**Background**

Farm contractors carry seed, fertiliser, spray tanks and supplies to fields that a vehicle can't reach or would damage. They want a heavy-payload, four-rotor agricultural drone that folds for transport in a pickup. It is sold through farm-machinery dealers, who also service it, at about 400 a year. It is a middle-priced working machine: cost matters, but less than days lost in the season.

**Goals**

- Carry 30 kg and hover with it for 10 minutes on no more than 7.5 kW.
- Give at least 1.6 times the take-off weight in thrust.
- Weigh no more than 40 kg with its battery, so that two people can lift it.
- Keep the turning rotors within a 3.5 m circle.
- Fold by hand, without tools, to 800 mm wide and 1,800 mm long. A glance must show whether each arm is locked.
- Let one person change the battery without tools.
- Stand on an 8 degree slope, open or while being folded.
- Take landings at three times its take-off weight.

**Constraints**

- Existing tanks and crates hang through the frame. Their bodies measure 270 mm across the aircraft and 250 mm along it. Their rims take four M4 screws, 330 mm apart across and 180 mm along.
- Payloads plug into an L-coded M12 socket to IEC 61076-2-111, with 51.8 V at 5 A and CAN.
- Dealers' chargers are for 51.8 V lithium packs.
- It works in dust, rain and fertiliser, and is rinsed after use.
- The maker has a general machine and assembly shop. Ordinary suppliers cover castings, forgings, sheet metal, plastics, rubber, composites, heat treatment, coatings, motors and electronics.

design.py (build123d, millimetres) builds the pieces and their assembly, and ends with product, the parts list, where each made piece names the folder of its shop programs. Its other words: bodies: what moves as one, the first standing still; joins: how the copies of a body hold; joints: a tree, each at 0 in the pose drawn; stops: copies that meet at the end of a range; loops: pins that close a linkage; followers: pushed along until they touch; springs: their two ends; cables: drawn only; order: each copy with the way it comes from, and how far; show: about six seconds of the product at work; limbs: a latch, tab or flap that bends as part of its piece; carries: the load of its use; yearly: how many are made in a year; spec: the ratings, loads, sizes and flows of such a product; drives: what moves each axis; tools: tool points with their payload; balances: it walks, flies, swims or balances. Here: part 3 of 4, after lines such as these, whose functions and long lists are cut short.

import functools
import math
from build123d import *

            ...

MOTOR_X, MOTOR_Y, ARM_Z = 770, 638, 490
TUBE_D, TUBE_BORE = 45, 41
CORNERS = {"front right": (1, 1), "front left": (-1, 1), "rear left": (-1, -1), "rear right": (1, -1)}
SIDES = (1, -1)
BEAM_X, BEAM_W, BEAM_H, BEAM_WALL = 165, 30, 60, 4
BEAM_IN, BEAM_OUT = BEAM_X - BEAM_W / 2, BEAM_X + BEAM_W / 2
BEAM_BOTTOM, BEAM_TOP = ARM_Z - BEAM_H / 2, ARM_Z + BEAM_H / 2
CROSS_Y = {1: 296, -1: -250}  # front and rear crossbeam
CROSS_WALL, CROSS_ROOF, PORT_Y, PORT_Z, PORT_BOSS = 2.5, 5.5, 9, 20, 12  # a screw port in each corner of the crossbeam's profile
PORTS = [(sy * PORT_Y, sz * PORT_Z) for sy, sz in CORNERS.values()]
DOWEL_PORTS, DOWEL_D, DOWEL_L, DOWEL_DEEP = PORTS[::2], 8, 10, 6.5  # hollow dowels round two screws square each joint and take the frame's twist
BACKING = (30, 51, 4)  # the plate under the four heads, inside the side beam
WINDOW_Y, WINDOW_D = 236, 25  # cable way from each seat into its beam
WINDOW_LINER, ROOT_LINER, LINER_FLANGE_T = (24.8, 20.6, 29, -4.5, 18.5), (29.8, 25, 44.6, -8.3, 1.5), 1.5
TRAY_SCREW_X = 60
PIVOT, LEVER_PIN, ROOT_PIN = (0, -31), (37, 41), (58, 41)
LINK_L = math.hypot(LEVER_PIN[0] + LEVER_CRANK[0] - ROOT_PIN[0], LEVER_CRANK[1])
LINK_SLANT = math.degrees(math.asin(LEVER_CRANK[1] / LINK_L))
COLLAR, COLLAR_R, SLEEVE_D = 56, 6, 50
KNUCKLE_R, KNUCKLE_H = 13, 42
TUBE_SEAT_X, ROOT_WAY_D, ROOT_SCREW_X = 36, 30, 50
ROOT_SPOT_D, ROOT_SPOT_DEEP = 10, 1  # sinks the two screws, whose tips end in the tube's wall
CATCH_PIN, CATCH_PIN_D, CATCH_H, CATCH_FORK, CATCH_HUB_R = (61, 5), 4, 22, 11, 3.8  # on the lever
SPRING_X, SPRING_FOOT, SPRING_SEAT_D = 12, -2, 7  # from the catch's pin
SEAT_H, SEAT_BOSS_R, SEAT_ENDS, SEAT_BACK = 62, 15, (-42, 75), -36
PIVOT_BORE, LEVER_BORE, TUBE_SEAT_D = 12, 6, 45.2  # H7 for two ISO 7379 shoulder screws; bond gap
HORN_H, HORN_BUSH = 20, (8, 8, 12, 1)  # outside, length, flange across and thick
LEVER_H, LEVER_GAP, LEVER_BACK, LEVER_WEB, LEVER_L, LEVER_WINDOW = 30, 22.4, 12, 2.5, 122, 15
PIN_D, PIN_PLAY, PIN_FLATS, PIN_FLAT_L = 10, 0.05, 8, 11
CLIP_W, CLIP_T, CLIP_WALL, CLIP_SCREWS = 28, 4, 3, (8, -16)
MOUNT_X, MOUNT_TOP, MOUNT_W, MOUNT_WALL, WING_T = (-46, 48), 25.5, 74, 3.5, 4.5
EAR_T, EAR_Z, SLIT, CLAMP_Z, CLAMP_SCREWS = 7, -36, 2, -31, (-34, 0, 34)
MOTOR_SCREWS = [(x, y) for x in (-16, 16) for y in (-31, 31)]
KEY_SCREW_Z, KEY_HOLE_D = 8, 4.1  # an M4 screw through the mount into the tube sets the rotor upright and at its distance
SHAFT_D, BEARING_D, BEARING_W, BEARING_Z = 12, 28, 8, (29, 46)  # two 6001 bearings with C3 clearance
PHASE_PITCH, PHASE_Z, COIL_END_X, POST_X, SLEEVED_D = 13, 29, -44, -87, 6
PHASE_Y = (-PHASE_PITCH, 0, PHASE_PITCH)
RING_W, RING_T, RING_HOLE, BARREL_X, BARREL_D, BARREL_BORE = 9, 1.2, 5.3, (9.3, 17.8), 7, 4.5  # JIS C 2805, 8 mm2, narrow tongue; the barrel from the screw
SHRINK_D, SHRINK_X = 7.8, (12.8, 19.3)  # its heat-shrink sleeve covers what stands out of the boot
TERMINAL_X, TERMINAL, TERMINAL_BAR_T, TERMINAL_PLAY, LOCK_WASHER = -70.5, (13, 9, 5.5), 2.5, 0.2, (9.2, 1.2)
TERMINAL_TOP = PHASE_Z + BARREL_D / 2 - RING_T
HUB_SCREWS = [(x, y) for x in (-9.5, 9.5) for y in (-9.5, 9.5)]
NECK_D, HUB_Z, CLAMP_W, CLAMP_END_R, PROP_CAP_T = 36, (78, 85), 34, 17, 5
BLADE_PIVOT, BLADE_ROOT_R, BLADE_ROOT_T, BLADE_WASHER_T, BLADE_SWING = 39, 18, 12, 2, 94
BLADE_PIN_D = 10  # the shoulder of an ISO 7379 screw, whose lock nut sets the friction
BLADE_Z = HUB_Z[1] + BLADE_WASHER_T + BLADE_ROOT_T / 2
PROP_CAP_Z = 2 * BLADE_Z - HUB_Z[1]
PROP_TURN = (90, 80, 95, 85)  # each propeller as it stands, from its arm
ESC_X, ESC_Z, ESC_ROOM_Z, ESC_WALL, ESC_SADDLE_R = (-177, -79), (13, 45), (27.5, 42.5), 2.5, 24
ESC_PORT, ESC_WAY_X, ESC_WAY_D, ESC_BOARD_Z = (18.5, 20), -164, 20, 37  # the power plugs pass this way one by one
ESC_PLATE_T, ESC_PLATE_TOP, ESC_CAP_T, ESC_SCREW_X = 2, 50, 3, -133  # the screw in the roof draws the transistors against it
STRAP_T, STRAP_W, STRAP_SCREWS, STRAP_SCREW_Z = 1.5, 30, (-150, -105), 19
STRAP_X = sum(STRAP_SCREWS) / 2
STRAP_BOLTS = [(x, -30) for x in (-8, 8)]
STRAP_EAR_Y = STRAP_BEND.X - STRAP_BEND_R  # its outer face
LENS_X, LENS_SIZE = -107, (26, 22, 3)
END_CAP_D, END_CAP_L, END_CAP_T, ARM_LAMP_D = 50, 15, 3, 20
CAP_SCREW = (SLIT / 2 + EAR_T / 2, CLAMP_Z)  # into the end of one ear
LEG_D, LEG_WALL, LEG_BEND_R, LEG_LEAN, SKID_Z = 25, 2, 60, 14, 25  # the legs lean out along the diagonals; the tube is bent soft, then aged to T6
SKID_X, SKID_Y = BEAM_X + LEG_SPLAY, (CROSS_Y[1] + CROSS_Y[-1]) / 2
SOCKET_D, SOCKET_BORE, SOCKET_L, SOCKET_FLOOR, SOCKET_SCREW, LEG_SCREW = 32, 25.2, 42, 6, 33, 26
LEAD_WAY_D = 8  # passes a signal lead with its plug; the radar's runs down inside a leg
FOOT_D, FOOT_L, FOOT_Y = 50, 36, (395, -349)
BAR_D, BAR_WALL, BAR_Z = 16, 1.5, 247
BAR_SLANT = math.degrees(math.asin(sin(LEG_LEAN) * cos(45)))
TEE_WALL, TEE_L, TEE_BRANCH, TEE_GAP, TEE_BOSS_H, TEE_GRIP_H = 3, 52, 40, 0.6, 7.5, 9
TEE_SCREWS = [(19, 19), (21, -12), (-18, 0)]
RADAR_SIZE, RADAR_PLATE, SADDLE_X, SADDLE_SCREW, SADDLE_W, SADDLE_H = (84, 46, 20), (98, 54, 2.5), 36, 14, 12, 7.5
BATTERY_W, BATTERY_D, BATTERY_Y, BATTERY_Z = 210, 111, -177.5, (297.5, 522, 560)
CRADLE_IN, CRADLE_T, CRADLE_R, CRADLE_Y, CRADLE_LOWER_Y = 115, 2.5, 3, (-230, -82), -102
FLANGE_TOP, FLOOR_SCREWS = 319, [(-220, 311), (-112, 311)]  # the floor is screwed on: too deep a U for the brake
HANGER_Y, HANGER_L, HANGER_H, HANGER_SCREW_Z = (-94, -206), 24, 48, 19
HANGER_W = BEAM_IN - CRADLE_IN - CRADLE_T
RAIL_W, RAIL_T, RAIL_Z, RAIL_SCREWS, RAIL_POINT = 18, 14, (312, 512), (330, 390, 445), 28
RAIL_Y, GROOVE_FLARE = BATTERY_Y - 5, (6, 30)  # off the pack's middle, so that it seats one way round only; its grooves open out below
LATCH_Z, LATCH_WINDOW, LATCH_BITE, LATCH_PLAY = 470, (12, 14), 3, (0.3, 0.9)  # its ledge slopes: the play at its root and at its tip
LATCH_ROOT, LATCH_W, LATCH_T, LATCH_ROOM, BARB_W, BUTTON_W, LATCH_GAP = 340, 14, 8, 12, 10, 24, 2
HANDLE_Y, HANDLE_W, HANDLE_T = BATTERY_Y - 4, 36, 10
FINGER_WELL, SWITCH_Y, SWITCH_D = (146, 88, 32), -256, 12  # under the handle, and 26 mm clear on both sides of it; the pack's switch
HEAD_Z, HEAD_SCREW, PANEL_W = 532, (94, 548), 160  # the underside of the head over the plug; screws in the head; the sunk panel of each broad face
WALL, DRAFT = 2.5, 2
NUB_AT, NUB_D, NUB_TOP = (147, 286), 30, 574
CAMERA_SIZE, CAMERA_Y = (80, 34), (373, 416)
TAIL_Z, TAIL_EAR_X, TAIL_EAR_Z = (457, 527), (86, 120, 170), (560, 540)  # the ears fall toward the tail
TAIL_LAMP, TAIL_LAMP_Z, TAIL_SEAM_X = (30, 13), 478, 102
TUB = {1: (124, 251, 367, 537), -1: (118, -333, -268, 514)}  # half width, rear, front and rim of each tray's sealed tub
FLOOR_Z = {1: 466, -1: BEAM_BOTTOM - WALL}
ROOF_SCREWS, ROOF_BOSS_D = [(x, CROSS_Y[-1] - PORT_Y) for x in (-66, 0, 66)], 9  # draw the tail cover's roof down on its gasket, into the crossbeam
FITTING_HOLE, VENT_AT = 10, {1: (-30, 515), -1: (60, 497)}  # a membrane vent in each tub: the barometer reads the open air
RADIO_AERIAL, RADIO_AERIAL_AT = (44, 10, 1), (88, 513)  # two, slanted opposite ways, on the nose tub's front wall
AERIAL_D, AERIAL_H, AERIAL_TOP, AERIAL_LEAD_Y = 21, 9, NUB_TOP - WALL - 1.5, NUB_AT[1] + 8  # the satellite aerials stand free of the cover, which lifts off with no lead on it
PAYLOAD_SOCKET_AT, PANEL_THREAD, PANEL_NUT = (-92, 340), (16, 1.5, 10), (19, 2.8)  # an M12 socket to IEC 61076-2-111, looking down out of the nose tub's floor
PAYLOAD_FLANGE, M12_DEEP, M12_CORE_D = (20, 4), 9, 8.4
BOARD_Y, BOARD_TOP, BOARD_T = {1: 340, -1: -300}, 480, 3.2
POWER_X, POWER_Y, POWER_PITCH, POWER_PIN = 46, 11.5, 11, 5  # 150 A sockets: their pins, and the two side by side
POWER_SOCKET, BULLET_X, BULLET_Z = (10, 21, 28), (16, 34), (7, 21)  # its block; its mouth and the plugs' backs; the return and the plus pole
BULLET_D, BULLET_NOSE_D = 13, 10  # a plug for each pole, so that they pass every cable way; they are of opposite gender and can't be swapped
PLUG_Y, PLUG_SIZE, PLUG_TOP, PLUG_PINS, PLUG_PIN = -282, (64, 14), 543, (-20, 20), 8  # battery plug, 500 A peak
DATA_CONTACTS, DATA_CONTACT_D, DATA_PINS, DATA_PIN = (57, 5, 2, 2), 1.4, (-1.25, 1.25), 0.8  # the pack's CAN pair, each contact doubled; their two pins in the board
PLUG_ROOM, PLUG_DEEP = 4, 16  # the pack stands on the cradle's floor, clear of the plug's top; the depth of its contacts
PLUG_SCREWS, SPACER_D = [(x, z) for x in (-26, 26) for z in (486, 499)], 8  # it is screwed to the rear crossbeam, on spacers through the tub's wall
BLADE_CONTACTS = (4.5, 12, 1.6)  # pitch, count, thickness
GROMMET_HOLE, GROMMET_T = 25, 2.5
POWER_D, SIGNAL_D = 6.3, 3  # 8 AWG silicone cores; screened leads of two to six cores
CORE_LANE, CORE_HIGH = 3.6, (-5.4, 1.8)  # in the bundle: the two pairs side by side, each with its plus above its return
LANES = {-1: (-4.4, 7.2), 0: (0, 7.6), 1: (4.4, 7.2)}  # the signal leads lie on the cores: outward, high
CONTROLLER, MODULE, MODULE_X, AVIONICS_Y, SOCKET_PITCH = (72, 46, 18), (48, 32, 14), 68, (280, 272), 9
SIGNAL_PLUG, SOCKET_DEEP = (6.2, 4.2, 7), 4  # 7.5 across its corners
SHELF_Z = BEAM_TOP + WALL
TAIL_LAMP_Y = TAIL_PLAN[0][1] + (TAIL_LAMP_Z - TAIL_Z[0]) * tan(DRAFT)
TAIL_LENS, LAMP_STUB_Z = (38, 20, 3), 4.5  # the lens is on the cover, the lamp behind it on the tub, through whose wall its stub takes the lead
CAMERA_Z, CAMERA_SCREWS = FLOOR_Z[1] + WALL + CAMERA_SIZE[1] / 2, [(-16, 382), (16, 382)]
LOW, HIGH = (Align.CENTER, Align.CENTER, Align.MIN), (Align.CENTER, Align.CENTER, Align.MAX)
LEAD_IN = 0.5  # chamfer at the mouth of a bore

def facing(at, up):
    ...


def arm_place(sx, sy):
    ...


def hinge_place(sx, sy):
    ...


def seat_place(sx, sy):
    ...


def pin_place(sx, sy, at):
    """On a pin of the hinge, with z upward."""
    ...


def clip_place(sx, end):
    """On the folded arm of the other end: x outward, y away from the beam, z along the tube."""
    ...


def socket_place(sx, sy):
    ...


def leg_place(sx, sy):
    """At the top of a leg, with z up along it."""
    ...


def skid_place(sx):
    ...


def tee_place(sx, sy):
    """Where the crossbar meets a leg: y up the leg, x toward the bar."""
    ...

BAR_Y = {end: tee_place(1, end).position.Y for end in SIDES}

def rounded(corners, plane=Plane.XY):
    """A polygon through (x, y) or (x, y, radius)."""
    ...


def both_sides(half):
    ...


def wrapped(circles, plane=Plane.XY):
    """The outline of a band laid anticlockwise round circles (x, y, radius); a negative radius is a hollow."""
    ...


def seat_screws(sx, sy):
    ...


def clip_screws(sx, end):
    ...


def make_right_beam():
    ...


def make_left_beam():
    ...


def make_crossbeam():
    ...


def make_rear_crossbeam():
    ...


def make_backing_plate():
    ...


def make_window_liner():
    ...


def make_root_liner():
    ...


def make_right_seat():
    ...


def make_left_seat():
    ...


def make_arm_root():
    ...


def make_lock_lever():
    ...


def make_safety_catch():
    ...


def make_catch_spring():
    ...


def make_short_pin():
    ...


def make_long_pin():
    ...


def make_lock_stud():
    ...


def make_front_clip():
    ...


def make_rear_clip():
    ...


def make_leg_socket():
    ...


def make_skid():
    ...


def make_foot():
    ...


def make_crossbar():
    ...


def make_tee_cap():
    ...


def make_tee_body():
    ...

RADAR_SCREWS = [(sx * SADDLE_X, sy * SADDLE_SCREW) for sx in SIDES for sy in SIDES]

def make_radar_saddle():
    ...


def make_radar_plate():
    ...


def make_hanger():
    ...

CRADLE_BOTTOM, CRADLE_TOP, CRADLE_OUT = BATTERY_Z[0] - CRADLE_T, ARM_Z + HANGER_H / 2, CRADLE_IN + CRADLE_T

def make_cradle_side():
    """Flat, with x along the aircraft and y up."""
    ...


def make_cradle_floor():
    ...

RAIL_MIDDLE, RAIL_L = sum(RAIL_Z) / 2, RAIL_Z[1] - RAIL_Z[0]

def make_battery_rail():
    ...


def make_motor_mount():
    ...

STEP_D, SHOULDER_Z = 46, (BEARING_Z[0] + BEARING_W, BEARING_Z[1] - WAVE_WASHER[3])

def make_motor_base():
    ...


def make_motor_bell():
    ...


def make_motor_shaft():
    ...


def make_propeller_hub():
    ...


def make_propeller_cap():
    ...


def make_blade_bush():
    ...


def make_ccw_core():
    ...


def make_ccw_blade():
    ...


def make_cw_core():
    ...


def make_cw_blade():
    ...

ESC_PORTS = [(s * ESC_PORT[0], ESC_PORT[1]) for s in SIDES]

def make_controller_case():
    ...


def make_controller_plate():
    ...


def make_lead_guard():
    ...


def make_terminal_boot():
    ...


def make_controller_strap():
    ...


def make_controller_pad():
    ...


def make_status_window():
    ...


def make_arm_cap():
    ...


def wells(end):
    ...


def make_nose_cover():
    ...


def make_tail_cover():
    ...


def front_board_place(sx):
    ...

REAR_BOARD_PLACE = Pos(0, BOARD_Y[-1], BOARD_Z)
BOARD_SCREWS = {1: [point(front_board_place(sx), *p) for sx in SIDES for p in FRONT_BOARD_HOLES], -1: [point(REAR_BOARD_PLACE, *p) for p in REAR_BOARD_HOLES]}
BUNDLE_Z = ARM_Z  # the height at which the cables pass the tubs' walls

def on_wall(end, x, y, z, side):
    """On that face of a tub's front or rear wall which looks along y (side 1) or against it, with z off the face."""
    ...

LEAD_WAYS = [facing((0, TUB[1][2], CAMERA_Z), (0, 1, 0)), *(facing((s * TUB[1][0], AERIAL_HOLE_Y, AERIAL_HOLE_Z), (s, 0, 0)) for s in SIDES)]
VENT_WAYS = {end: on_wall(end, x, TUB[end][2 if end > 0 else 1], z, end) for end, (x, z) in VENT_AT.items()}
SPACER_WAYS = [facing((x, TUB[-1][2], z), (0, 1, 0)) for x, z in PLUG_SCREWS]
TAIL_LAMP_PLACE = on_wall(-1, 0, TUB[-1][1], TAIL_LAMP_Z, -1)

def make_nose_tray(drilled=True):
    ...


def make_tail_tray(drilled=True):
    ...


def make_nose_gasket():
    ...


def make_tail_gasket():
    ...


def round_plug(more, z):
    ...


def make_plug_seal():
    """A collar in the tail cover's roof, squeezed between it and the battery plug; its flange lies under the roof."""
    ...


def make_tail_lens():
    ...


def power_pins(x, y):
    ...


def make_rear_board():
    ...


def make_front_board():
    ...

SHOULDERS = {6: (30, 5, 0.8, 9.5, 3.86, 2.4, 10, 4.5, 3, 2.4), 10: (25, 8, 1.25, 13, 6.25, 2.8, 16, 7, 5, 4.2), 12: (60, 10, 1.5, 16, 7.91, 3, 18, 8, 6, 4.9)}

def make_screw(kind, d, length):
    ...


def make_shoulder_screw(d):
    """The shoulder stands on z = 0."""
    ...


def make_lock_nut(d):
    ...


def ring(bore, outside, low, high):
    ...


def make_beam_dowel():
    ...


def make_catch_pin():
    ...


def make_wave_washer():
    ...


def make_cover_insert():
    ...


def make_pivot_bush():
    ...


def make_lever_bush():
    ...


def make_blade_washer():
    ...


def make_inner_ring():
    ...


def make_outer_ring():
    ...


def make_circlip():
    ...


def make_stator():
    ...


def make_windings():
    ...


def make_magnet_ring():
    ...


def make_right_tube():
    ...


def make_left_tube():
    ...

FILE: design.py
def make_speed_controller():
    middle, length = sum(ESC_X) / 2, ESC_X[1] - ESC_X[0] - 4
    with BuildPart() as controller:
        with Locations((middle, 0, ESC_BOARD_Z)):
            Box(length, 38, 1.6, align=LOW)
            with GridLocations(13, 19, 6, 2):
                Box(10, 11.5, ESC_ROOM_Z[1] - ESC_BOARD_Z, align=LOW)  # twelve transistors, against the case's roof
            with Locations((ESC_SCREW_X - middle, 0)):
                Cylinder(3, ESC_ROOM_Z[1] - ESC_BOARD_Z - 0.2, align=LOW)
                Cylinder(3 / 2, ESC_ROOM_Z[1] - ESC_BOARD_Z, align=LOW, mode=Mode.SUBTRACT)  # M3
            with Locations(*[(-10, y, -4.2) for y in (-13.5, -4.5, 4.5, 13.5)]):
                Cylinder(4.3, 26, rotation=(0, 90, 0))  # capacitors
            with Locations((18, 0)):
                Box(10, 10, 1.4, align=HIGH)
        for y in PHASE_Y:
            with Locations((POST_X, y, TERMINAL_TOP - TERMINAL_BAR_T)):
                Box(TERMINAL_BAR_T, TERMINAL[1], ESC_BOARD_Z - TERMINAL_TOP + TERMINAL_BAR_T, align=(Align.MIN, Align.CENTER, Align.MIN))  # a copper bar from the board to each terminal
                Box(TERMINAL_X - POST_X, TERMINAL[1], TERMINAL_BAR_T, align=(Align.MIN, Align.CENTER, Align.MIN))
            with Locations((TERMINAL_X, y, TERMINAL_TOP)):
                Box(*TERMINAL, align=HIGH)
                Cylinder(5 / 2, TERMINAL[2], align=HIGH, mode=Mode.SUBTRACT)  # M5
    return controller.part


def make_phase_lug():
    """Its tongue lies on z = 0, and its barrel hangs beside the terminal."""
    start, end = BARREL_X
    with BuildPart() as lug:
        with BuildSketch():
            add(wrapped([(0, 0, RING_W / 2), (start + 1, -2, 0), (start + 1, 2, 0)]))
            Circle(RING_HOLE / 2, mode=Mode.SUBTRACT)
        extrude(amount=RING_T)
        with Locations(facing((start, 0, RING_T - BARREL_D / 2), (1, 0, 0))):
            Cylinder(BARREL_D / 2, end - start, align=LOW)
            add(ring(SLEEVED_D, SHRINK_D, SHRINK_X[0] - start, SHRINK_X[1] - start))
            Cylinder(BARREL_BORE / 2, end - start, align=LOW, mode=Mode.SUBTRACT)
    return lug.part


def make_terminal_screw():
    """Its captive spring washer stands on z = 0, pressed flat."""
    across, thick = LOCK_WASHER
    with BuildPart() as screw:
        with Locations((0, 0, thick)):
            add(make_screw("ISO7380", 5, 8))
        Cylinder(across / 2, thick, align=LOW)
    return screw.part


def make_arm_lamp():
    with BuildPart() as lamp:
        Cylinder(ARM_LAMP_D / 2 + 2, 2, align=LOW)
        fillet(lamp.edges().group_by(Axis.Z)[-1], 1.5)
        Cylinder(ARM_LAMP_D / 2, 8, align=HIGH)
    return lamp.part


GROOVE_X = CRADLE_IN - RAIL_T - 0.5  # the floor of the pack's grooves


def battery_latch():
    """The right one: an arm that springs from its foot, with its barb and, at the top, its button."""
    _, neck, top = BATTERY_Z
    back, rail, ledge = GROOVE_X - LATCH_T, CRADLE_IN - RAIL_T, LATCH_Z + LATCH_WINDOW[1] / 2
    barb = [(GROOVE_X, ledge - 12), (rail + LATCH_BITE, ledge - 3), (rail + LATCH_BITE, ledge - LATCH_PLAY[1]), (rail, ledge - LATCH_PLAY[0]),
            (rail, ledge + 7), (GROOVE_X, ledge + 9)]  # its shoulder rests on the rail
    button = [(back, neck + 4), (GROOVE_X, neck + 4), (BATTERY_W / 2, neck + 8), (BATTERY_W / 2, top + 8, 4), (back, top + 8, 2)]
    arm = [(back, LATCH_ROOT), (GROOVE_X, LATCH_ROOT), (GROOVE_X, neck + 4), (back, neck + 4)]
    with BuildPart() as latch:
        for side, width in ((arm, LATCH_W), (barb, BARB_W), (button, BUTTON_W)):
            extrude(rounded(side, Plane.XZ.offset(-RAIL_Y)), width / 2, both=True)
    return latch.part


def make_battery():
    (low, neck, top), (flare, flare_h), groove = BATTERY_Z, GROOVE_FLARE, RAIL_W / 2 + 0.5
    with BuildPart() as battery:
        with BuildSketch(Plane.XY.offset(low)):
            with Locations((0, BATTERY_Y)):
                RectangleRounded(BATTERY_W, BATTERY_D, 8)
        extrude(amount=top - low)
        chamfer(battery.edges().group_by(Axis.Z)[-1], 5)
        with BuildSketch(Plane.XY.offset(neck - 1)):  # the seam under the head
            with Locations((0, BATTERY_Y)):
                Rectangle(BATTERY_W + 2, BATTERY_D + 2)
                RectangleRounded(BATTERY_W - 3, BATTERY_D - 3, 6.5, mode=Mode.SUBTRACT)
        extrude(amount=2, mode=Mode.SUBTRACT)
        extrude(rounded(both_sides([(62, BATTERY_Y), (62, -250, 10), (44, PLUG_Y - 14, 10)]), Plane.XY.offset(HEAD_Z)), top - HEAD_Z - 1.5)  # over the plug
        with Locations((0, PLUG_Y, HEAD_Z)):
            add(extrude(round_plug(1, 0), PLUG_TOP + PLUG_ROOM - HEAD_Z, mode=Mode.PRIVATE), mode=Mode.SUBTRACT)
            add(extrude(round_plug(3, 0), 3, taper=35, mode=Mode.PRIVATE), mode=Mode.SUBTRACT)  # lead-in
        with Locations((0, PLUG_Y, PLUG_TOP + PLUG_ROOM)):
            with GridLocations(BLADE_CONTACTS[0], 0, BLADE_CONTACTS[1], 1):
                Box(BLADE_CONTACTS[2], 7, PLUG_TOP + PLUG_ROOM - HEAD_Z - 0.5, align=HIGH)  # its floating blades
            with GridLocations(*DATA_CONTACTS):
                Cylinder(DATA_CONTACT_D / 2, PLUG_TOP + PLUG_ROOM - HEAD_Z - 3, align=HIGH)  # these meet after the blades
        with BuildSketch(Plane.XY.offset(top - 1.5)):
            with Locations((0, SWITCH_Y)):
                Circle(SWITCH_D / 2 + 1)
                Circle(SWITCH_D / 2, mode=Mode.SUBTRACT)
        extrude(amount=-1, mode=Mode.SUBTRACT)
        with BuildSketch(Plane.XY.offset(top)):
            with Locations((0, HANDLE_Y)):
                RectangleRounded(*FINGER_WELL[:2], 6)
        extrude(amount=-FINGER_WELL[2], mode=Mode.SUBTRACT)
        with BuildPart() as handle:
            extrude(rounded(both_sides([(92, top), (86, top + HANDLE_T, 6)]), Plane.XZ.offset(-HANDLE_Y)), HANDLE_W / 2, both=True)
            with BuildSketch(Plane.YZ):
                with Locations((HANDLE_Y, top + HANDLE_T / 2)):
                    Rectangle(HANDLE_W + 2, HANDLE_T + 2)
                    RectangleRounded(HANDLE_W, HANDLE_T, 4, mode=Mode.SUBTRACT)  # round where the fingers lie
            extrude(amount=FINGER_WELL[0] / 2, both=True, mode=Mode.SUBTRACT)
        for s in SIDES:
            way_in = both_sides([(groove + flare, low), (groove, low + flare_h), (groove, RAIL_Z[1] + PLUG_ROOM)])
            extrude(rounded(way_in, Plane((s * GROOVE_X, RAIL_Y), x_dir=(0, s, 0), z_dir=(s, 0, 0))), 10, mode=Mode.SUBTRACT)
            with Locations(*[(s * BATTERY_W / 2, BATTERY_Y + y, (low + neck) / 2) for y in (-39, -31, -23, 23, 31, 39)]):
                Box(4, 4, neck - low - 50, mode=Mode.SUBTRACT)  # ribs
            with Locations((s * GROOVE_X, RAIL_Y, LATCH_ROOT)):
                Box(2 * (LATCH_T + LATCH_ROOM), LATCH_W + 2 * LATCH_GAP, top, align=LOW, mode=Mode.SUBTRACT)
            with Locations((s * GROOVE_X, RAIL_Y, neck + LATCH_GAP)):
                Box(2 * (LATCH_T + LATCH_ROOM), BUTTON_W + 2 * LATCH_GAP, top, align=LOW, mode=Mode.SUBTRACT)  # a thumb follows the button in
            with Locations((0, BATTERY_Y + s * BATTERY_D / 2, low)):
                Box(PANEL_W, 3, neck - low, align=LOW, mode=Mode.SUBTRACT)
            with Locations(*[facing((t * HEAD_SCREW[0], BATTERY_Y + s * BATTERY_D / 2, HEAD_SCREW[1]), (0, s, 0)) for t in SIDES]):
                Cylinder(2.5, 6, mode=Mode.SUBTRACT)
            with Locations(*[(s * (BATTERY_W / 2 - 9), BATTERY_Y + t * (BATTERY_D / 2 - 10), low) for t in SIDES]):
                Box(22, 22, 18, align=LOW)  # corner guards
        add([battery_latch(), battery_latch().mirror(Plane.YZ)])
    return battery.part


PLUG_THREADS = [((x, PLUG_SIZE[1] / 2, z - BOARD_TOP), (x, PLUG_SIZE[1] / 2 - 10, z - BOARD_TOP)) for x, z in PLUG_SCREWS]
SPACER_L = CROSS_Y[-1] - BEAM_W / 2 - PLUG_Y - PLUG_SIZE[1] / 2


def make_battery_plug():
    with BuildPart() as plug:
        extrude(round_plug(0, 0), PLUG_TOP - BOARD_TOP)
        chamfer(plug.edges().group_by(Axis.Z)[-1], 1.5)
        with Locations((0, 0, PLUG_TOP - BOARD_TOP)):
            with GridLocations(BLADE_CONTACTS[0], 0, BLADE_CONTACTS[1], 1):
                Box(BLADE_CONTACTS[2], 9, PLUG_DEEP, align=HIGH, mode=Mode.SUBTRACT)  # takes the battery's blades
            with GridLocations(*DATA_CONTACTS):
                Cylinder(DATA_CONTACT_D / 2, PLUG_DEEP, align=HIGH, mode=Mode.SUBTRACT)
        with Locations(*[(x, 0) for x in PLUG_PINS]):
            Cylinder(PLUG_PIN / 2, BOARD_T + 1.5, align=HIGH)
        with Locations(*[(x, 0) for x in DATA_PINS]):
            Cylinder(DATA_PIN / 2, BOARD_T + 1.5, align=HIGH)
        with Locations(*[facing(floor, (0, 1, 0)) for _, floor in PLUG_THREADS]):
            Cylinder(4 / 2, PLUG_SIZE[1], align=LOW, mode=Mode.SUBTRACT)  # M4 inserts
    return plug.part


def make_plug_spacer():
    return ring(4.3, SPACER_D, 0, SPACER_L)


def make_spacer_seal():
    return ring(SPACER_D, FITTING_HOLE + 0.5, -2.5, 2.5)


BULLET_NOSE_L = BULLET_X[0] - POWER_SOCKET[0] / 2


def make_power_socket():
    """A well for the plus pole over a spigot for the return."""
    with BuildPart() as socket:
        Box(*POWER_SOCKET, align=LOW)
        with Locations(facing((BULLET_X[0], 0, BULLET_Z[0]), (1, 0, 0))):
            Cylinder(BULLET_NOSE_D / 2, BULLET_NOSE_L, align=HIGH)
        with Locations(facing((BULLET_X[0], 0, BULLET_Z[1]), (1, 0, 0))):
            add(ring(BULLET_NOSE_D, BULLET_D, -BULLET_NOSE_L, 0))
        with Locations(*power_pins(0, 0)):
            Cylinder(POWER_PIN / 2, BOARD_T + 1.5, align=HIGH)
    return socket.part


def make_power_plug():
    with BuildPart() as plug:
        Cylinder(BULLET_D / 2, BULLET_X[1] - BULLET_X[0], align=LOW)
        Cylinder(BULLET_NOSE_D / 2 + 0.01, BULLET_NOSE_L - 0.5, align=HIGH)  # a tight push
        chamfer(plug.edges().group_by(Axis.Z)[0], 0.8)
    return plug.part


def make_return_plug():
    with BuildPart() as plug:
        Cylinder(BULLET_D / 2, BULLET_X[1] - BULLET_X[0], align=LOW)
        add(ring(BULLET_NOSE_D - 0.02, BULLET_D, 0.5 - BULLET_NOSE_L, 0))  # a tight push
        chamfer(plug.edges().group_by(Axis.Z)[0].sort_by(SortBy.RADIUS)[0], 0.8)
    return plug.part

def make_grommet():
    """It is slit to each hole, so that it goes round cables that already have their plugs; a hole that isn't used keeps its skin"""
    r, t = GROMMET_HOLE / 2 + 0.15, GROMMET_T / 2
    with BuildPart() as grommet:
        revolve(rounded([(0, -t - 2), (r + 3, -t - 2, 0.8), (r + 3, -t), (r, -t), (r, t), (r + 3, t), (r + 3, t + 2, 0.8), (0, t + 2)], Plane.XZ), Axis.Z)
        with Locations(*[(s * CORE_LANE, high) for s in SIDES for high in CORE_HIGH]):
            Hole(POWER_D / 2)
        with Locations(*LANES.values()):
            Hole(SIGNAL_D / 2)
    return grommet.part


def make_breather():
    with BuildPart() as vent:
        add(ring(4, FITTING_HOLE + 4, 0, 3.5))
        fillet(vent.edges().group_by(Axis.Z)[-1].sort_by(SortBy.RADIUS)[-1], 1.5)
        add(ring(4, FITTING_HOLE + 0.1, -5, 0))  # the membrane across its bore isn't drawn
    return vent.part


def make_controller_bush():
    r, bore, low, floor = ESC_WAY_D / 2 + 0.15, ESC_WAY_D / 2 - 1.3, TUBE_BORE / 2 - 2.5, ESC_ROOM_Z[0]
    with BuildPart() as bush:
        revolve(rounded([(bore, low), (r - 0.5, low), (r, low + 0.5), (r, floor), (r + 0.6, floor), (r - 0.5, floor + 1.5), (bore, floor + 1.5)], Plane.XZ), Axis.Z)
    return bush.part


def make_lead_sleeve():
    return ring(5, LEAD_WAY_D + 0.3, -2.5, 2.5)


def make_lead_seal():
    """It is slit, and goes round its lead once the plug has passed the hole; the slit isn't drawn"""
    r, bore, t = LEAD_WAY_D / 2 + 0.4, SIGNAL_D / 2, 1.1
    barb, flange = [(bore, -t - 1.5), (r - 0.8, -t - 1.5), (r + 0.3, -t), (r, -t)], [(r, t), (r + 1.1, t), (r + 1.1, t + 1.5, 0.6), (bore, t + 1.5)]
    with BuildPart() as seal:
        revolve(rounded(barb + flange, Plane.XZ), Axis.Z)
    return seal.part


def make_payload_socket():
    """Its flange, with an O-ring in it, stands on z = 0; the plug comes from +z."""
    (thread, _, tail), (flange, thick) = PANEL_THREAD, PAYLOAD_FLANGE
    with BuildPart() as socket:
        Cylinder(flange / 2, thick, align=LOW)
        Cylinder(thread / 2, tail, align=HIGH)
        chamfer(socket.edges().group_by(Axis.Z)[0] + socket.edges().group_by(Axis.Z)[-1], LEAD_IN)
        add(ring(M12_CORE_D, 12, thick - M12_DEEP, thick), mode=Mode.SUBTRACT)  # M12 x 1
        with Locations((0, 0, thick)):
            with GridLocations(3.9, 3.9, 2, 2):
                Cylinder(0.75, M12_DEEP, align=HIGH, mode=Mode.SUBTRACT)  # plus, return and the CAN pair
            with Locations((0, M12_CORE_D / 2)):
                Box(1.2, 1.6, M12_DEEP, align=HIGH, mode=Mode.SUBTRACT)  # its key
    return socket.part


def make_socket_nut():
    with BuildPart() as nut:
        with BuildSketch():
            RegularPolygon(PANEL_NUT[0] / 2, 6, major_radius=False)
            Circle(PANEL_THREAD[0] / 2, mode=Mode.SUBTRACT)
        extrude(amount=PANEL_NUT[1])
    return nut.part


def make_socket_cap():
    with BuildPart() as cap:
        Cylinder(8, 4, align=LOW)
        with PolarLocations(8.4, 12):
            Cylinder(1, 4, align=LOW, mode=Mode.SUBTRACT)  # flutes for the fingers
        add(ring(M12_CORE_D + 0.6, 12, 2 - M12_DEEP, 0))  # M12 x 1
    return cap.part


def signal_outline(more=0):
    """Two cut corners key it."""
    w, h = SIGNAL_PLUG[0] / 2 + more, SIGNAL_PLUG[1] / 2 + more
    return rounded(both_sides([(w, -h), (w, h - 1), (w - 1, h)]))


def make_signal_plug():
    """Its nose stands on z = 0."""
    with BuildPart() as plug:
        extrude(signal_outline(0.01), SIGNAL_PLUG[2])  # a tight push
        chamfer(plug.edges().group_by(Axis.Z)[0], 0.3)
    return plug.part


def module(size, columns, rows=1):
    """A cased electronic unit, with its sockets along the front."""
    with BuildPart() as unit:
        with BuildSketch():
            RectangleRounded(*size[:2], 4)
        extrude(amount=size[2])
        chamfer(unit.edges().group_by(Axis.Z)[-1], 1.5)
        with BuildSketch(Plane.XZ.offset(-size[1] / 2)):
            with Locations((0, size[2] / 2)):
                with GridLocations(SOCKET_PITCH, 8, columns, rows):
                    add(signal_outline())
        extrude(amount=SOCKET_DEEP, mode=Mode.SUBTRACT)
    return unit.part


def make_flight_controller():
    return module(CONTROLLER, 6, 2)


def make_power_module():
    return module(MODULE, 2)


def make_receiver():
    return module(MODULE, 4)


def make_radio_aerial():
    with BuildPart() as aerial:
        Box(*RADIO_AERIAL, align=LOW)
    return aerial.part


def make_aerial():
    with BuildPart() as aerial:
        Cylinder(AERIAL_D / 2, AERIAL_H, align=HIGH)
    return aerial.part


def make_camera():
    with BuildPart() as camera:
        with BuildSketch(Plane.XZ.offset(-CAMERA_Y[1])):
            with Locations((0, CAMERA_Z)):
                SlotOverall(*CAMERA_SIZE)
        extrude(amount=CAMERA_Y[1] - CAMERA_Y[0])
        fillet(camera.edges().group_by(Axis.Y)[-1], 2.5)
        with BuildSketch(Plane.XZ.offset(-CAMERA_Y[1])):
            with Locations((0, CAMERA_Z)):
                Circle(7)  # lens
                with GridLocations(50, 0, 2, 1):
                    Circle(8)  # lamps
        extrude(amount=2.5, taper=30, mode=Mode.SUBTRACT)
        with Locations(*[(*p, FLOOR_Z[1] + WALL) for p in CAMERA_SCREWS]):
            Cylinder(3 / 2, 7, align=LOW, mode=Mode.SUBTRACT)
    return camera.part


def make_radar():
    with BuildPart() as radar:
        with BuildSketch():
            RectangleRounded(*RADAR_SIZE[:2], 5)
        extrude(amount=-RADAR_SIZE[2])
        chamfer(radar.edges().group_by(Axis.Z)[0], 3)
        with Locations(*RADAR_SCREWS):
            Cylinder(3 / 2, 8, align=HIGH, mode=Mode.SUBTRACT)
    return radar.part


def make_tail_lamp():
    with BuildPart() as lamp:
        with BuildSketch():
            RectangleRounded(TAIL_LENS[0] - 2, TAIL_LENS[1] + 2, 4)
        extrude(amount=3.5)
        with Locations((0, LAMP_STUB_Z)):
            Cylinder(FITTING_HOLE / 2 - 0.1, 3, align=HIGH)
    return lamp.part


# ---- Assembly
ARMS = [arm_place(*c) for c in CORNERS.values()]
HINGES = [hinge_place(*c) for c in CORNERS.values()]
LINKS = [hinge * Pos(*ROOT_PIN) * Rot(0, 0, LINK_SLANT) for hinge in HINGES]
PROPS = [arm * Rot(0, 0, turn) for arm, turn in zip(ARMS, PROP_TURN)]
BLADES = [prop * Rot(0, 0, turn) * Pos(BLADE_PIVOT, 0, BLADE_Z) for prop in PROPS for turn in (0, 180)]
TEES = [tee_place(*c) for c in CORNERS.values()]
LEGS = [leg_place(*c) for c in CORNERS.values()]
LEG_SCREWS = [leg * Pos(0, 0, -LEG_SCREW) * Rot(-90 * sx * sy, 0, 0) for leg, (sx, sy) in zip(LEGS, CORNERS.values())]
CLIPS = [(sx, end) for end in SIDES for sx in SIDES]
HANGER_SCREWS = [(sx, y, ARM_Z + up * HANGER_SCREW_Z) for sx in SIDES for y in HANGER_Y for up in SIDES]
OUTLETS = [(sx, end, row) for end in SIDES for sx in SIDES for row in SIDES]  # row 1 feeds the arm, row -1 is the main line
RADAR_PLACE = Pos(0, BAR_Y[1], BAR_Z - BAR_D / 2)
ALONG_X = Plane.YZ.location
TAIL_LENS_PLACE = Pos(0, TAIL_LAMP_Y, TAIL_LAMP_Z) * Rot(90 - DRAFT, 0, 0) * Pos(0, 0, -WALL - TAIL_LENS[2])
RADIO_AERIALS = [on_wall(1, s * RADIO_AERIAL_AT[0], TUB[1][2], RADIO_AERIAL_AT[1], -1) * Rot(0, 0, 45 * s) for s in SIDES]
BEAM_JOINTS = [(sx, end) for sx in SIDES for end in SIDES]
CATCHES = [hinge * Pos(*LEVER_PIN) * Pos(*CATCH_PIN) for hinge in HINGES]
CATCH_SPRINGS = [catch * facing((SPRING_X, SPRING_FOOT, 0), (0, 1, 0)) for catch in CATCHES]


def across_frame(sx, x, y, z):
    """On the right or the left side, with x along the aircraft, y up and z outward."""
    return Plane((sx * x, y, z), x_dir=(0, sx, 0), z_dir=(sx, 0, 0)).location


def outlet_place(sx, end, row):
    return Pos(sx * POWER_X, BOARD_Y[end] + end * row * POWER_Y, BOARD_TOP) * Rot(0, 0, 90 - 90 * sx)


def controller_socket(column, row):
    """At the back of the plug that is in it."""
    return Vector(column * SOCKET_PITCH, AVIONICS_Y[0] + CONTROLLER[1] / 2 - SOCKET_DEEP + SIGNAL_PLUG[2], SHELF_Z + CONTROLLER[2] / 2 + row * 4)


def module_socket(x):
    return Vector(x, AVIONICS_Y[1] + MODULE[1] / 2 - SOCKET_DEEP + SIGNAL_PLUG[2], SHELF_Z + MODULE[2] / 2)


def receiver_socket(column):
    return module_socket(column * SOCKET_PITCH - MODULE_X)


SIGNAL_PLUGS = [*(("Flight controller-1", controller_socket(n - 2.5, row)) for row in SIDES for n in range(6) if (n, row) != (3, -1)),
                *(("Power module-1", module_socket(MODULE_X + s * SOCKET_PITCH / 2)) for s in SIDES), *(("Receiver-1", receiver_socket(column)) for column in (0.5, 1.5))]
PAYLOAD_SOCKET = facing((*PAYLOAD_SOCKET_AT, FLOOR_Z[1]), (0, 0, -1))


def shoulder_screws(d, heads):
    return [head * Pos(0, 0, -SHOULDERS[d][0]) for head in heads]


def copies(piece, places):
    return [place * piece for place in places]


if __name__ == "__main__":
    corners = list(CORNERS.values())
    assembly = Compound(children=[
        Pos(BEAM_X, 0, ARM_Z) * make_right_beam(),  # Right beam-1
        Pos(-BEAM_X, 0, ARM_Z) * make_left_beam(),  # Left beam-1
        Pos(0, CROSS_Y[1], ARM_Z) * make_crossbeam(),  # Crossbeam-1
        Pos(0, CROSS_Y[-1], ARM_Z) * make_rear_crossbeam(),  # Rear crossbeam-1
        *copies(make_beam_dowel(), [across_frame(sx, BEAM_IN - DOWEL_DEEP + DOWEL_L, CROSS_Y[end] + y, ARM_Z + z) * Rot(0, 0, 90) for sx, end in BEAM_JOINTS for y, z in DOWEL_PORTS]),  # Beam dowel
        *copies(make_backing_plate(), [across_frame(sx, BEAM_IN + BEAM_WALL, CROSS_Y[end], ARM_Z) for sx, end in BEAM_JOINTS]),  # Backing plate
        *copies(make_screw("ISO4762", 6, 25), [across_frame(sx, BEAM_IN + BEAM_WALL + BACKING[2], CROSS_Y[end] + y, ARM_Z + z) for sx, end in BEAM_JOINTS for y, z in PORTS]),  # Beam screw
        *copies(make_window_liner(), [across_frame(sx, BEAM_OUT, end * WINDOW_Y, ARM_Z) for sx, end in CLIPS]),  # Window liner
        *copies(make_right_seat(), [seat_place(1, end) for end in SIDES]),  # Right seat
        *copies(make_left_seat(), [seat_place(-1, end) for end in SIDES]),  # Left seat
        *copies(make_screw("ISO4762", 6, 16), [facing(p - Vector(sx * BEAM_WALL, 0, 0), (-sx, 0, 0)) for sx, sy in corners for p in seat_screws(sx, sy)]),  # Seat screw
        *copies(make_front_clip(), [clip_place(sx, 1) for sx in SIDES]),  # Front clip
        *copies(make_rear_clip(), [clip_place(sx, -1) for sx in SIDES]),  # Rear clip
        *copies(make_screw("ISO7380", 4, 10), [facing(p + Vector(sx * CLIP_T, 0, 0), (sx, 0, 0)) for sx, end in CLIPS for p in clip_screws(sx, end)]),  # Clip screw
        *copies(make_hanger(), [Pos(sx * (CRADLE_IN + CRADLE_T + HANGER_W / 2), y, ARM_Z) for sx in SIDES for y in HANGER_Y]),  # Hanger
        *copies(make_cradle_side(), [Pos(x, 0, 0) * ALONG_X for x in (CRADLE_IN, -CRADLE_OUT)]),  # Cradle side
        make_cradle_floor(),  # Cradle floor-1
        *copies(make_screw("ISO7380", 4, 12), [facing((sx * CRADLE_IN, *p), (-sx, 0, 0)) for sx in SIDES for p in FLOOR_SCREWS]),  # Floor screw
        *copies(make_lock_nut(4), [facing((sx * (CRADLE_OUT + CRADLE_T), *p), (sx, 0, 0)) for sx in SIDES for p in FLOOR_SCREWS]),  # Floor nut
        *copies(make_screw("ISO7380", 4, 40), [facing((sx * CRADLE_IN, y, z), (-sx, 0, 0)) for sx, y, z in HANGER_SCREWS]),  # Hanger screw
        *copies(make_battery_rail(), [Plane((sx * CRADLE_IN, RAIL_Y, RAIL_MIDDLE), x_dir=(0, -sx, 0), z_dir=(-sx, 0, 0)).location for sx in SIDES]),  # Battery rail
        *copies(make_screw("TAPPING", 3.5, 13), [facing((sx * (CRADLE_IN + CRADLE_T), RAIL_Y, z), (sx, 0, 0)) for sx in SIDES for z in RAIL_SCREWS]),  # Rail screw
        make_battery(),  # Battery-1

        *copies(make_skid(), [skid_place(sx) for sx in SIDES]),  # Skid
        *copies(make_foot(), [Pos(sx * SKID_X, y, SKID_Z) * Rot(90, 0, 0) for sx in SIDES for y in FOOT_Y]),  # Foot
        *copies(make_leg_socket(), LEGS),  # Leg socket
        *copies(make_screw("ISO4762", 4, 40), [place * Pos(0, 0, SOCKET_D / 2) for place in LEG_SCREWS]),  # Leg screw
        *copies(make_lock_nut(4), [place * Rot(180, 0, 0) * Pos(0, 0, SOCKET_D / 2) for place in LEG_SCREWS]),  # Leg nut
        *copies(make_screw("ISO4762", 5, 12), [Pos(sx * BEAM_X, CROSS_Y[sy] - sy * SOCKET_SCREW, BEAM_BOTTOM + BEAM_WALL) for sx, sy in corners]),  # Short socket screw
        *copies(make_screw("ISO4762", 5, 70), [Pos(sx * (BEAM_X - SOCKET_SCREW), CROSS_Y[sy], BEAM_TOP) for sx, sy in corners]),  # Long socket screw
        *copies(make_crossbar(), [Pos(0, BAR_Y[end], BAR_Z) for end in SIDES]),  # Crossbar
        *copies(make_lead_sleeve(), [TEES[0] * Pos(LEG_D / 2 - LEG_WALL / 2, LEG_D / 2 * tan(BAR_SLANT)) * ALONG_X, RADAR_PLACE, socket_place(1, 1) * Pos(0, 0, 2.5)]),  # Lead sleeve
        *copies(make_tee_cap(), TEES),  # Tee cap
        *copies(make_tee_body(), TEES),  # Tee body
        *copies(make_screw("TAPPING", 3.5, 16), [tee * Pos(*p, TEE_BOSS_H) for tee in TEES for p in TEE_SCREWS]),  # Tee screw
        *copies(make_radar_saddle(), [RADAR_PLACE * Pos(s * SADDLE_X, 0) for s in SIDES]),  # Radar saddle
        RADAR_PLACE * Pos(0, 0, -RADAR_PLATE[2]) * make_radar_plate(),  # Radar plate-1
        RADAR_PLACE * Pos(0, 0, -RADAR_PLATE[2]) * make_radar(),  # Height radar-1
        *copies(make_screw("ISO4762", 3, 16), [RADAR_PLACE * Pos(*p, SADDLE_H) for p in RADAR_SCREWS]),  # Radar screw

        make_nose_tray(),  # Nose tray-1
        make_tail_tray(),  # Tail tray-1
        *copies(make_screw("ISO7380", 4, 8), [Pos(s * TRAY_SCREW_X, CROSS_Y[end], ARM_Z) * Rot(90 - 90 * end, 0, 0) * Pos(0, 0, BEAM_H / 2 + WALL) for end in SIDES for s in SIDES]),  # Tray screw
        *copies(make_grommet(), [across_frame(s, TUB[end][0], BOARD_Y[end], BUNDLE_Z) for end in SIDES for s in SIDES]),  # Grommet
        *copies(make_lead_seal(), LEAD_WAYS),  # Lead seal
        *copies(make_breather(), VENT_WAYS.values()),  # Breather
        *copies(make_front_board(), [front_board_place(sx) for sx in SIDES]),  # Front board
        REAR_BOARD_PLACE * make_rear_board(),  # Rear board-1
        *copies(make_screw("TAPPING", 2.9, 9.5), [Pos(p) * Pos(0, 0, BOARD_T) for end in SIDES for p in BOARD_SCREWS[end]]),  # Board screw
        *copies(make_power_socket(), [outlet_place(*o) for o in OUTLETS]),  # Power socket
        *copies(make_return_plug(), [outlet_place(*o) * Pos(BULLET_X[0], 0, BULLET_Z[0]) * ALONG_X for o in OUTLETS]),  # Return plug
        *copies(make_power_plug(), [outlet_place(*o) * Pos(BULLET_X[0], 0, BULLET_Z[1]) * ALONG_X for o in OUTLETS]),  # Power plug
        Pos(0, PLUG_Y, BOARD_TOP) * make_battery_plug(),  # Battery plug-1
        *copies(make_spacer_seal(), SPACER_WAYS),  # Spacer seal
        *copies(make_plug_spacer(), [facing((x, PLUG_Y + PLUG_SIZE[1] / 2, z), (0, 1, 0)) for x, z in PLUG_SCREWS]),  # Plug spacer
        *copies(make_screw("ISO4762", 4, 20), [facing((x, CROSS_Y[-1] - BEAM_W / 2 + CROSS_WALL, z), (0, 1, 0)) for x, z in PLUG_SCREWS]),  # Plug screw
        Pos(0, AVIONICS_Y[0], SHELF_Z) * make_flight_controller(),  # Flight controller-1
        Pos(MODULE_X, AVIONICS_Y[1], SHELF_Z) * make_power_module(),  # Power module-1
        Pos(-MODULE_X, AVIONICS_Y[1], SHELF_Z) * make_receiver(),  # Receiver-1
        *copies(make_signal_plug(), [Plane(back, x_dir=(-1, 0, 0), z_dir=(0, 1, 0)).location * Pos(0, 0, -SIGNAL_PLUG[2]) for _, back in SIGNAL_PLUGS]),  # Signal plug
        PAYLOAD_SOCKET * make_payload_socket(),  # Payload socket-1
        Pos(*PAYLOAD_SOCKET_AT, FLOOR_Z[1] + WALL) * make_socket_nut(),  # Socket nut-1
        PAYLOAD_SOCKET * Pos(0, 0, PAYLOAD_FLANGE[1]) * make_socket_cap(),  # Socket cap-1
        *copies(make_radio_aerial(), RADIO_AERIALS),  # Radio aerial
        make_camera(),  # Camera-1
        *copies(make_screw("ISO7380", 3, 8), [Pos(*p, FLOOR_Z[1]) * Rot(180, 0, 0) for p in CAMERA_SCREWS]),  # Camera screw
        Pos(0, 0, TUB[1][3]) * make_nose_gasket(),  # Nose gasket-1
        Pos(0, 0, TUB[-1][3]) * make_tail_gasket(),  # Tail gasket-1
        make_nose_cover(),  # Nose cover-1
        make_tail_cover(),  # Tail cover-1
        *copies(make_aerial(), [Pos(s * NUB_AT[0], NUB_AT[1], AERIAL_TOP) for s in SIDES]),  # Satellite aerial
        TAIL_LAMP_PLACE * make_tail_lamp(),  # Tail lamp-1
        TAIL_LENS_PLACE * make_tail_lens(),  # Tail lens-1
        Pos(0, PLUG_Y, TAIL_Z[1] - WALL) * make_plug_seal(),  # Plug seal-1
        *copies(make_cover_insert(), [Pos(*w) * Rot(180, 0, 0) for end in SIDES for w in wells(end)]),  # Cover insert
        *copies(make_screw("ISO4762", 3, 8), [Pos(x, y, top - WALL) * Rot(180, 0, 0) for end in SIDES for x, y, top in wells(end)]),  # Cover screw
        *copies(make_screw("ISO7380", 4, 14), [Pos(*p, TAIL_Z[1]) for p in ROOF_SCREWS]),  # Roof screw

        *copies(make_shoulder_screw(PIVOT_BORE), shoulder_screws(PIVOT_BORE, [pin_place(*c, PIVOT) * Pos(0, 0, -SEAT_H / 2) * Rot(180, 0, 0) for c in corners])),  # Pivot screw
        *copies(make_lock_nut(10), [pin_place(*c, PIVOT) * Pos(0, 0, SEAT_H / 2) for c in corners]),  # Pivot nut
        *copies(make_arm_root(), HINGES),  # Arm root
        *copies(make_pivot_bush(), [hinge * Pos(*PIVOT) * Rot(turn, 0, 0) * Pos(0, 0, KNUCKLE_H / 2) for hinge in HINGES for turn in (0, 180)]),  # Pivot bush
        *copies(make_root_liner(), [hinge * Pos(TUBE_SEAT_X - LINER_FLANGE_T, 0) * ALONG_X for hinge in HINGES]),  # Root liner
        *copies(make_screw("ISO7380", 5, 6), [hinge * Rot(turn, 0, 0) * Pos(ROOT_SCREW_X, 0, COLLAR / 2 - ROOT_SPOT_DEEP) for hinge in HINGES for turn in (0, 180)]),  # Root screw
        *copies(make_lever_bush(), [hinge * Pos(*LEVER_PIN) * Rot(turn, 0, 0) * Pos(0, 0, HORN_H / 2) for hinge in HINGES for turn in (0, 180)]),  # Lever bush
        *copies(make_lock_lever(), [hinge * Pos(*LEVER_PIN) for hinge in HINGES]),  # Lock lever
        *copies(make_safety_catch(), CATCHES),  # Safety catch
        *copies(make_catch_pin(), [catch * Pos(0, 0, LEVER_H / 2) for catch in CATCHES]),  # Catch pin
        *copies(make_catch_spring(), CATCH_SPRINGS),  # Catch spring
        *copies(make_shoulder_screw(LEVER_BORE), shoulder_screws(LEVER_BORE, [pin_place(*c, LEVER_PIN) * Pos(0, 0, -LEVER_H / 2) * Rot(180, 0, 0) for c in corners])),  # Lever screw
        *copies(make_lock_nut(5), [pin_place(*c, LEVER_PIN) * Pos(0, 0, LEVER_H / 2) for c in corners]),  # Lever nut
        *copies(make_short_pin(), LINKS),  # Short pin
        *copies(make_long_pin(), [link * Pos(LINK_L, 0) for link in LINKS]),  # Long pin
        *copies(make_lock_stud(), [link * Rot(0, 90, 0) for link in LINKS]),  # Lock stud
        *copies(make_screw("ISO7380", 4, 16), [link * Pos(LINK_L + PIN_FLATS / 2, 0) * Rot(0, 90, 0) for link in LINKS]),  # Stud screw
        *copies(make_right_tube(), [arm_place(1, end) for end in SIDES]),  # Right tube
        *copies(make_left_tube(), [arm_place(-1, end) for end in SIDES]),  # Left tube

        *copies(make_controller_case(), ARMS),  # Controller case
        *copies(make_speed_controller(), ARMS),  # Speed controller
        *copies(make_screw("ISO7380", 3, 6), [arm * Pos(ESC_SCREW_X, 0, ESC_Z[1]) for arm in ARMS]),  # Driver screw
        *copies(make_controller_plate(), [arm * Pos(ESC_X[0] - ESC_PLATE_T, 0) * ALONG_X for arm in ARMS]),  # Controller plate
        *copies(make_lead_guard(), [arm * Pos(ESC_X[1], 0) * ALONG_X for arm in ARMS]),  # Lead guard
        *copies(make_screw("ISO7380", 3, 8), [arm * facing((x + s * t, *p), (s, 0, 0)) for arm in ARMS for x, t, s in zip(ESC_X, (ESC_PLATE_T, ESC_CAP_T), (-1, 1)) for p in ESC_PORTS]),  # Case screw
        *copies(make_status_window(), [arm * Pos(LENS_X, 0, ESC_Z[1]) for arm in ARMS]),  # Status window
        *copies(make_controller_bush(), [arm * Pos(ESC_WAY_X, 0) for arm in ARMS]),  # Controller bush
        *copies(make_controller_pad(), ARMS),  # Controller pad
        *copies(make_controller_strap(), [arm * Pos(STRAP_X, 0) * Rot(0, 0, turn) for arm in ARMS for turn in (0, 180)]),  # Controller strap
        *copies(make_screw("ISO4762", 3, 12), [arm * facing((STRAP_X + x, -STRAP_EAR_Y, z), (0, -1, 0)) for arm in ARMS for x, z in STRAP_BOLTS]),  # Ear screw
        *copies(make_lock_nut(3), [arm * facing((STRAP_X + x, STRAP_EAR_Y, z), (0, 1, 0)) for arm in ARMS for x, z in STRAP_BOLTS]),  # Ear nut
        *copies(make_screw("ISO7380", 4, 8), [arm * facing((x, s * (TUBE_D / 2 + STRAP_T), STRAP_SCREW_Z), (0, s, 0)) for arm in ARMS for s in SIDES for x in STRAP_SCREWS]),  # Strap screw
        *copies(make_motor_mount(), ARMS),  # Motor mount
        *copies(make_screw("ISO4762", 4, 16), [arm * facing((x, -SLIT / 2 - EAR_T, CLAMP_Z), (0, -1, 0)) for arm in ARMS for x in CLAMP_SCREWS]),  # Clamp screw
        *copies(make_screw("ISO7380", 4, 8), [arm * facing((0, -TUBE_D / 2 - MOUNT_WALL, KEY_SCREW_Z), (0, -1, 0)) for arm in ARMS]),  # Key screw
        *copies(make_arm_cap(), [arm * Pos(MOUNT_X[1], 0) * ALONG_X for arm in ARMS]),  # Arm cap
        *copies(make_screw("ISO7380", 3, 8), [arm * Pos(MOUNT_X[1] + END_CAP_T, *CAP_SCREW) * ALONG_X for arm in ARMS]),  # Cap screw
        *copies(make_arm_lamp(), [arm * Pos(MOUNT_X[1] + END_CAP_L, 0) * ALONG_X for arm in ARMS]),  # Arm lamp
        *copies(make_motor_base(), ARMS),  # Motor base
        *copies(make_screw("ISO4762", 4, 10), [arm * Pos(*p, MOUNT_TOP - WING_T) * Rot(180, 0, 0) for arm in ARMS for p in MOTOR_SCREWS]),  # Motor screw
        *copies(make_stator(), ARMS),  # Stator
        *copies(make_windings(), ARMS),  # Stator windings
        *copies(make_phase_lug(), [arm * Pos(TERMINAL_X, y, TERMINAL_TOP) for arm in ARMS for y in PHASE_Y]),  # Phase lug
        *copies(make_terminal_screw(), [arm * Pos(TERMINAL_X, y, TERMINAL_TOP + RING_T) for arm in ARMS for y in PHASE_Y]),  # Terminal screw
        *copies(make_terminal_boot(), [arm * Pos(ESC_X[1] + ESC_CAP_T, 0) * ALONG_X for arm in ARMS]),  # Terminal boot
        *copies(make_wave_washer(), [arm * Pos(0, 0, SHOULDER_Z[1]) for arm in ARMS]),  # Wave washer
        *copies(make_outer_ring(), [arm * Pos(0, 0, z) for arm in ARMS for z in BEARING_Z]),  # Bearing outer ring
        *copies(make_inner_ring(), [arm * Pos(0, 0, z) for arm in ARMS for z in BEARING_Z]),  # Bearing inner ring
        *copies(make_motor_bell(), PROPS),  # Motor bell
        *copies(make_magnet_ring(), PROPS),  # Magnet ring
        *copies(make_motor_shaft(), PROPS),  # Motor shaft
        *copies(make_circlip(), [prop * Pos(0, 0, BEARING_Z[0] - 1) for prop in PROPS]),  # Circlip
        *copies(make_propeller_hub(), PROPS),  # Propeller hub
        *copies(make_propeller_cap(), [prop * Pos(0, 0, PROP_CAP_Z) for prop in PROPS]),  # Propeller cap
        *copies(make_screw("ISO10642", 4, 50), [prop * Pos(*p, PROP_CAP_Z + PROP_CAP_T) for prop in PROPS for p in HUB_SCREWS]),  # Hub screw
        *copies(make_ccw_blade(), BLADES[2:4] + BLADES[6:8]),  # CCW blade
        *copies(make_cw_blade(), BLADES[0:2] + BLADES[4:6]),  # CW blade
        *copies(make_ccw_core(), BLADES[2:4] + BLADES[6:8]),  # CCW core
        *copies(make_cw_core(), BLADES[0:2] + BLADES[4:6]),  # CW core
        *copies(make_blade_bush(), BLADES),  # Blade bush
        *copies(make_blade_washer(), [blade * Pos(0, 0, z) for blade in BLADES for z in (-BLADE_ROOT_T / 2 - BLADE_WASHER_T, BLADE_ROOT_T / 2)]),  # Blade washer
        *copies(make_shoulder_screw(BLADE_PIN_D), shoulder_screws(BLADE_PIN_D, [blade * Pos(0, 0, PROP_CAP_Z + PROP_CAP_T - BLADE_Z) for blade in BLADES])),  # Blade screw
        *copies(make_lock_nut(8), [blade * Pos(0, 0, HUB_Z[0] - BLADE_Z) * Rot(180, 0, 0) for blade in BLADES]),  # Blade nut
    ])


# ---- The product
def of(name, k, each=1):
    """The copies of a piece that belong to its k-th place."""
    return [f"{name}-{k * each + n + 1}" for n in range(each)]


def one(name, k):
    return f"{name}-{k + 1}"


def handed(name, sx, sy):
    return f"{'Right' if sx > 0 else 'Left'} {name}-{1 if sy > 0 else 2}"


def of_rotor(name, k):
    return of(f"{'CCW' if k % 2 else 'CW'} {name}", k // 2, 2)


def laid_back(k):
    """A propeller turned square to its arm, with both blades folded along it: inward at the front, outward at the rear."""
    corner, (_, sy) = list(CORNERS.items())[k]
    return {f"{corner} rotor": (90 - PROP_TURN[k]) * (1 if k % 2 else -1), f"{corner} blade 1 fold": 90 * sy, f"{corner} blade 2 fold": -90 * sy}


def made(name, material, finish):
    return {name: {"folder": name.lower().replace(" ", "_"), "material": material, "finish": finish}}


def bought(name, material, finish, grams, **more):
    return {"bought": name, "material": material, "finish": finish, "grams": grams, **more}


def tapped(d, pitch, start, end):
    return {"male": False, "d": d, "pitch": pitch, "from": list(start), "to": list(end)}


ALLOY, PROFILE, SHEET, NYLON = "aluminium 6061-T6", "aluminium 6063-T6", "aluminium 5052-H32", "PA6-GF30"
ANODISED, BLACK = "black anodised", "#222326 plastic"
pieces = {}

for material, finish, names in (
        (ALLOY, ANODISED, ["Right beam", "Left beam", "Crossbeam", "Rear crossbeam", "Backing plate", "Right seat", "Left seat", "Arm root", "Lock lever", "Safety catch", "Leg socket", "Skid",
                           "Motor mount", "Motor base", "Motor bell", "Propeller hub", "Propeller cap"]),
        (PROFILE, ANODISED, ["Crossbar", "Hanger", "Controller case"]),
        (SHEET, ANODISED, ["Cradle side", "Cradle floor", "Radar plate", "Controller plate", "Controller strap"]),
        ("stainless steel 420", "stainless steel", ["Motor shaft"]),  # hardened and ground: in forward flight the propeller bends it to and fro once a turn
        ("stainless steel 303", "stainless steel", ["Blade bush"]),
        ("stainless steel 304", "stainless steel", ["Catch spring"]),
        ("alloy steel 42CrMo4", "zinc steel", ["Lock stud", "Short pin", "Long pin"]),
        (NYLON, BLACK, ["Front clip", "Rear clip", "Tee cap", "Tee body", "Radar saddle", "Battery rail", "Lead guard", "Arm cap"]),
        (NYLON, "#47484b plastic", ["CCW blade", "CW blade", "CCW core", "CW core"]),
        ("PA6", BLACK, ["Window liner", "Root liner"]),
        ("ASA", "#1f7fe8 plastic", ["Nose cover", "Tail cover"]),
        ("PC-ABS V0", BLACK, ["Nose tray", "Tail tray"]),
        ("rubber EPDM", "black rubber", ["Foot", "Controller pad"]),
        ("silicone", "black rubber", ["Nose gasket", "Tail gasket", "Plug seal", "Terminal boot"]),
        ("acrylic", "#303236 plastic", ["Status window"]),
        ("acrylic", "#1b2a44 plastic", ["Tail lens"]),
        ("FR4", "green", ["Front board", "Rear board"])):
    for name in names:
        pieces |= made(name, material, finish)
# Every screw in a tapped hole has a locking patch on its thread
for size, names in {
        "ISO4762 M6x25": ["Beam screw"], "ISO4762 M6x16": ["Seat screw"], "ISO4762 M5x12": ["Short socket screw"], "ISO4762 M5x70": ["Long socket screw"], "ISO4762 M4x40": ["Leg screw"],
        "ISO4762 M4x20": ["Plug screw"], "ISO4762 M4x16": ["Clamp screw"], "ISO4762 M4x10": ["Motor screw"], "ISO4762 M3x16": ["Radar screw"], "ISO4762 M3x12": ["Ear screw"], "ISO4762 M3x8": ["Cover screw"],
        "ISO7380 M5x6": ["Root screw"], "ISO7380 M4x40": ["Hanger screw"], "ISO7380 M4x16": ["Stud screw"], "ISO7380 M4x14": ["Roof screw"], "ISO7380 M4x12": ["Floor screw"], "ISO7380 M4x10": ["Clip screw"],
        "ISO7380 M4x8": ["Tray screw", "Strap screw", "Key screw"], "ISO7380 M3x8": ["Camera screw", "Case screw", "Cap screw"], "ISO7380 M3x6": ["Driver screw"], "ISO10642 M4x50": ["Hub screw"],
        "TAPPING 3.5x13": ["Rail screw"], "TAPPING 3.5x16": ["Tee screw"], "TAPPING 2.9x9.5": ["Board screw"],
        "ISO10511 M3": ["Ear nut"], "ISO10511 M4": ["Leg nut", "Floor nut"], "ISO7040 M5": ["Lever nut"], "ISO7040 M8": ["Blade nut"], "ISO7040 M10": ["Pivot nut"]}.items():
    pieces |= {name: {"bought": size, "finish": "blackened stainless steel"} for name in names}
for name, d, grams in (("Pivot screw", PIVOT_BORE, 75.7), ("Lever screw", LEVER_BORE, 10.4), ("Blade screw", BLADE_PIN_D, 29.7)):
    length, thread, pitch, tail, _, neck_l, *_ = SHOULDERS[d]
    pieces[name] = bought(f"shoulder screw {d} x {length}, M{thread}, ISO 7379, 12.9, zinc flake to ISO 10683", "alloy steel 12.9", "black zinc flake steel", grams,
                          threads=[{"male": True, "d": thread, "pitch": pitch, "from": [0, 0, -neck_l], "to": [0, 0, -tail]}])
MOTOR = "frameless outrunner motor 9622, 110 KV, 61 V 120 A, 14 N m peak"
LINED = "mild steel strip with sintered bronze and PTFE lining"
TUBE = bought("carbon fibre tube 45 x 41 x 717, cut and drilled", "carbon fibre and epoxy", "#1d1e21 plastic", 300)
pieces |= {
    "Cover insert": {"bought": "INSERT M3x6"}, "Right tube": TUBE, "Left tube": TUBE,
    "Pivot bush": bought("flanged composite bush 12 x 14 x 12, flange 20", LINED, "tin-plated steel", 4.9),
    "Lever bush": bought("flanged composite bush 6 x 8 x 8, flange 12", LINED, "tin-plated steel", 1.8),
    "Beam dowel": bought("slotted spring pin ISO 13337 8 x 10, light duty, 24 kN", "spring steel", "oiled spring steel", 1.2),
    "Catch pin": bought("slotted spring pin ISO 8752 4 x 30, heavy duty, 11.24 kN", "spring steel", "oiled spring steel", 1.77),
    "Plug spacer": bought("aluminium round spacer M4 x 10, plain, outside 8", "aluminium", "plain aluminium", 0.97),
    "Wave washer": bought("wave spring washer for bearing 6001, 27.6 x 23 x 0.3, 40 N", "spring steel", "bright steel", 0.43, flexible=True),
    "Blade washer": bought("plastic washer M10, 10.5 x 20 x 2, nylon", "pa66", "white nylon", 0.5),
    "Bearing outer ring": {"bought": "BEARING 6001"}, "Bearing inner ring": {"bought": "BEARING 6001"},
    "Circlip": bought("shaft circlip DIN 471 12 x 1, groove 11.5 x 1.1", "spring steel", "blackened spring steel", 0.5, flexible=True),
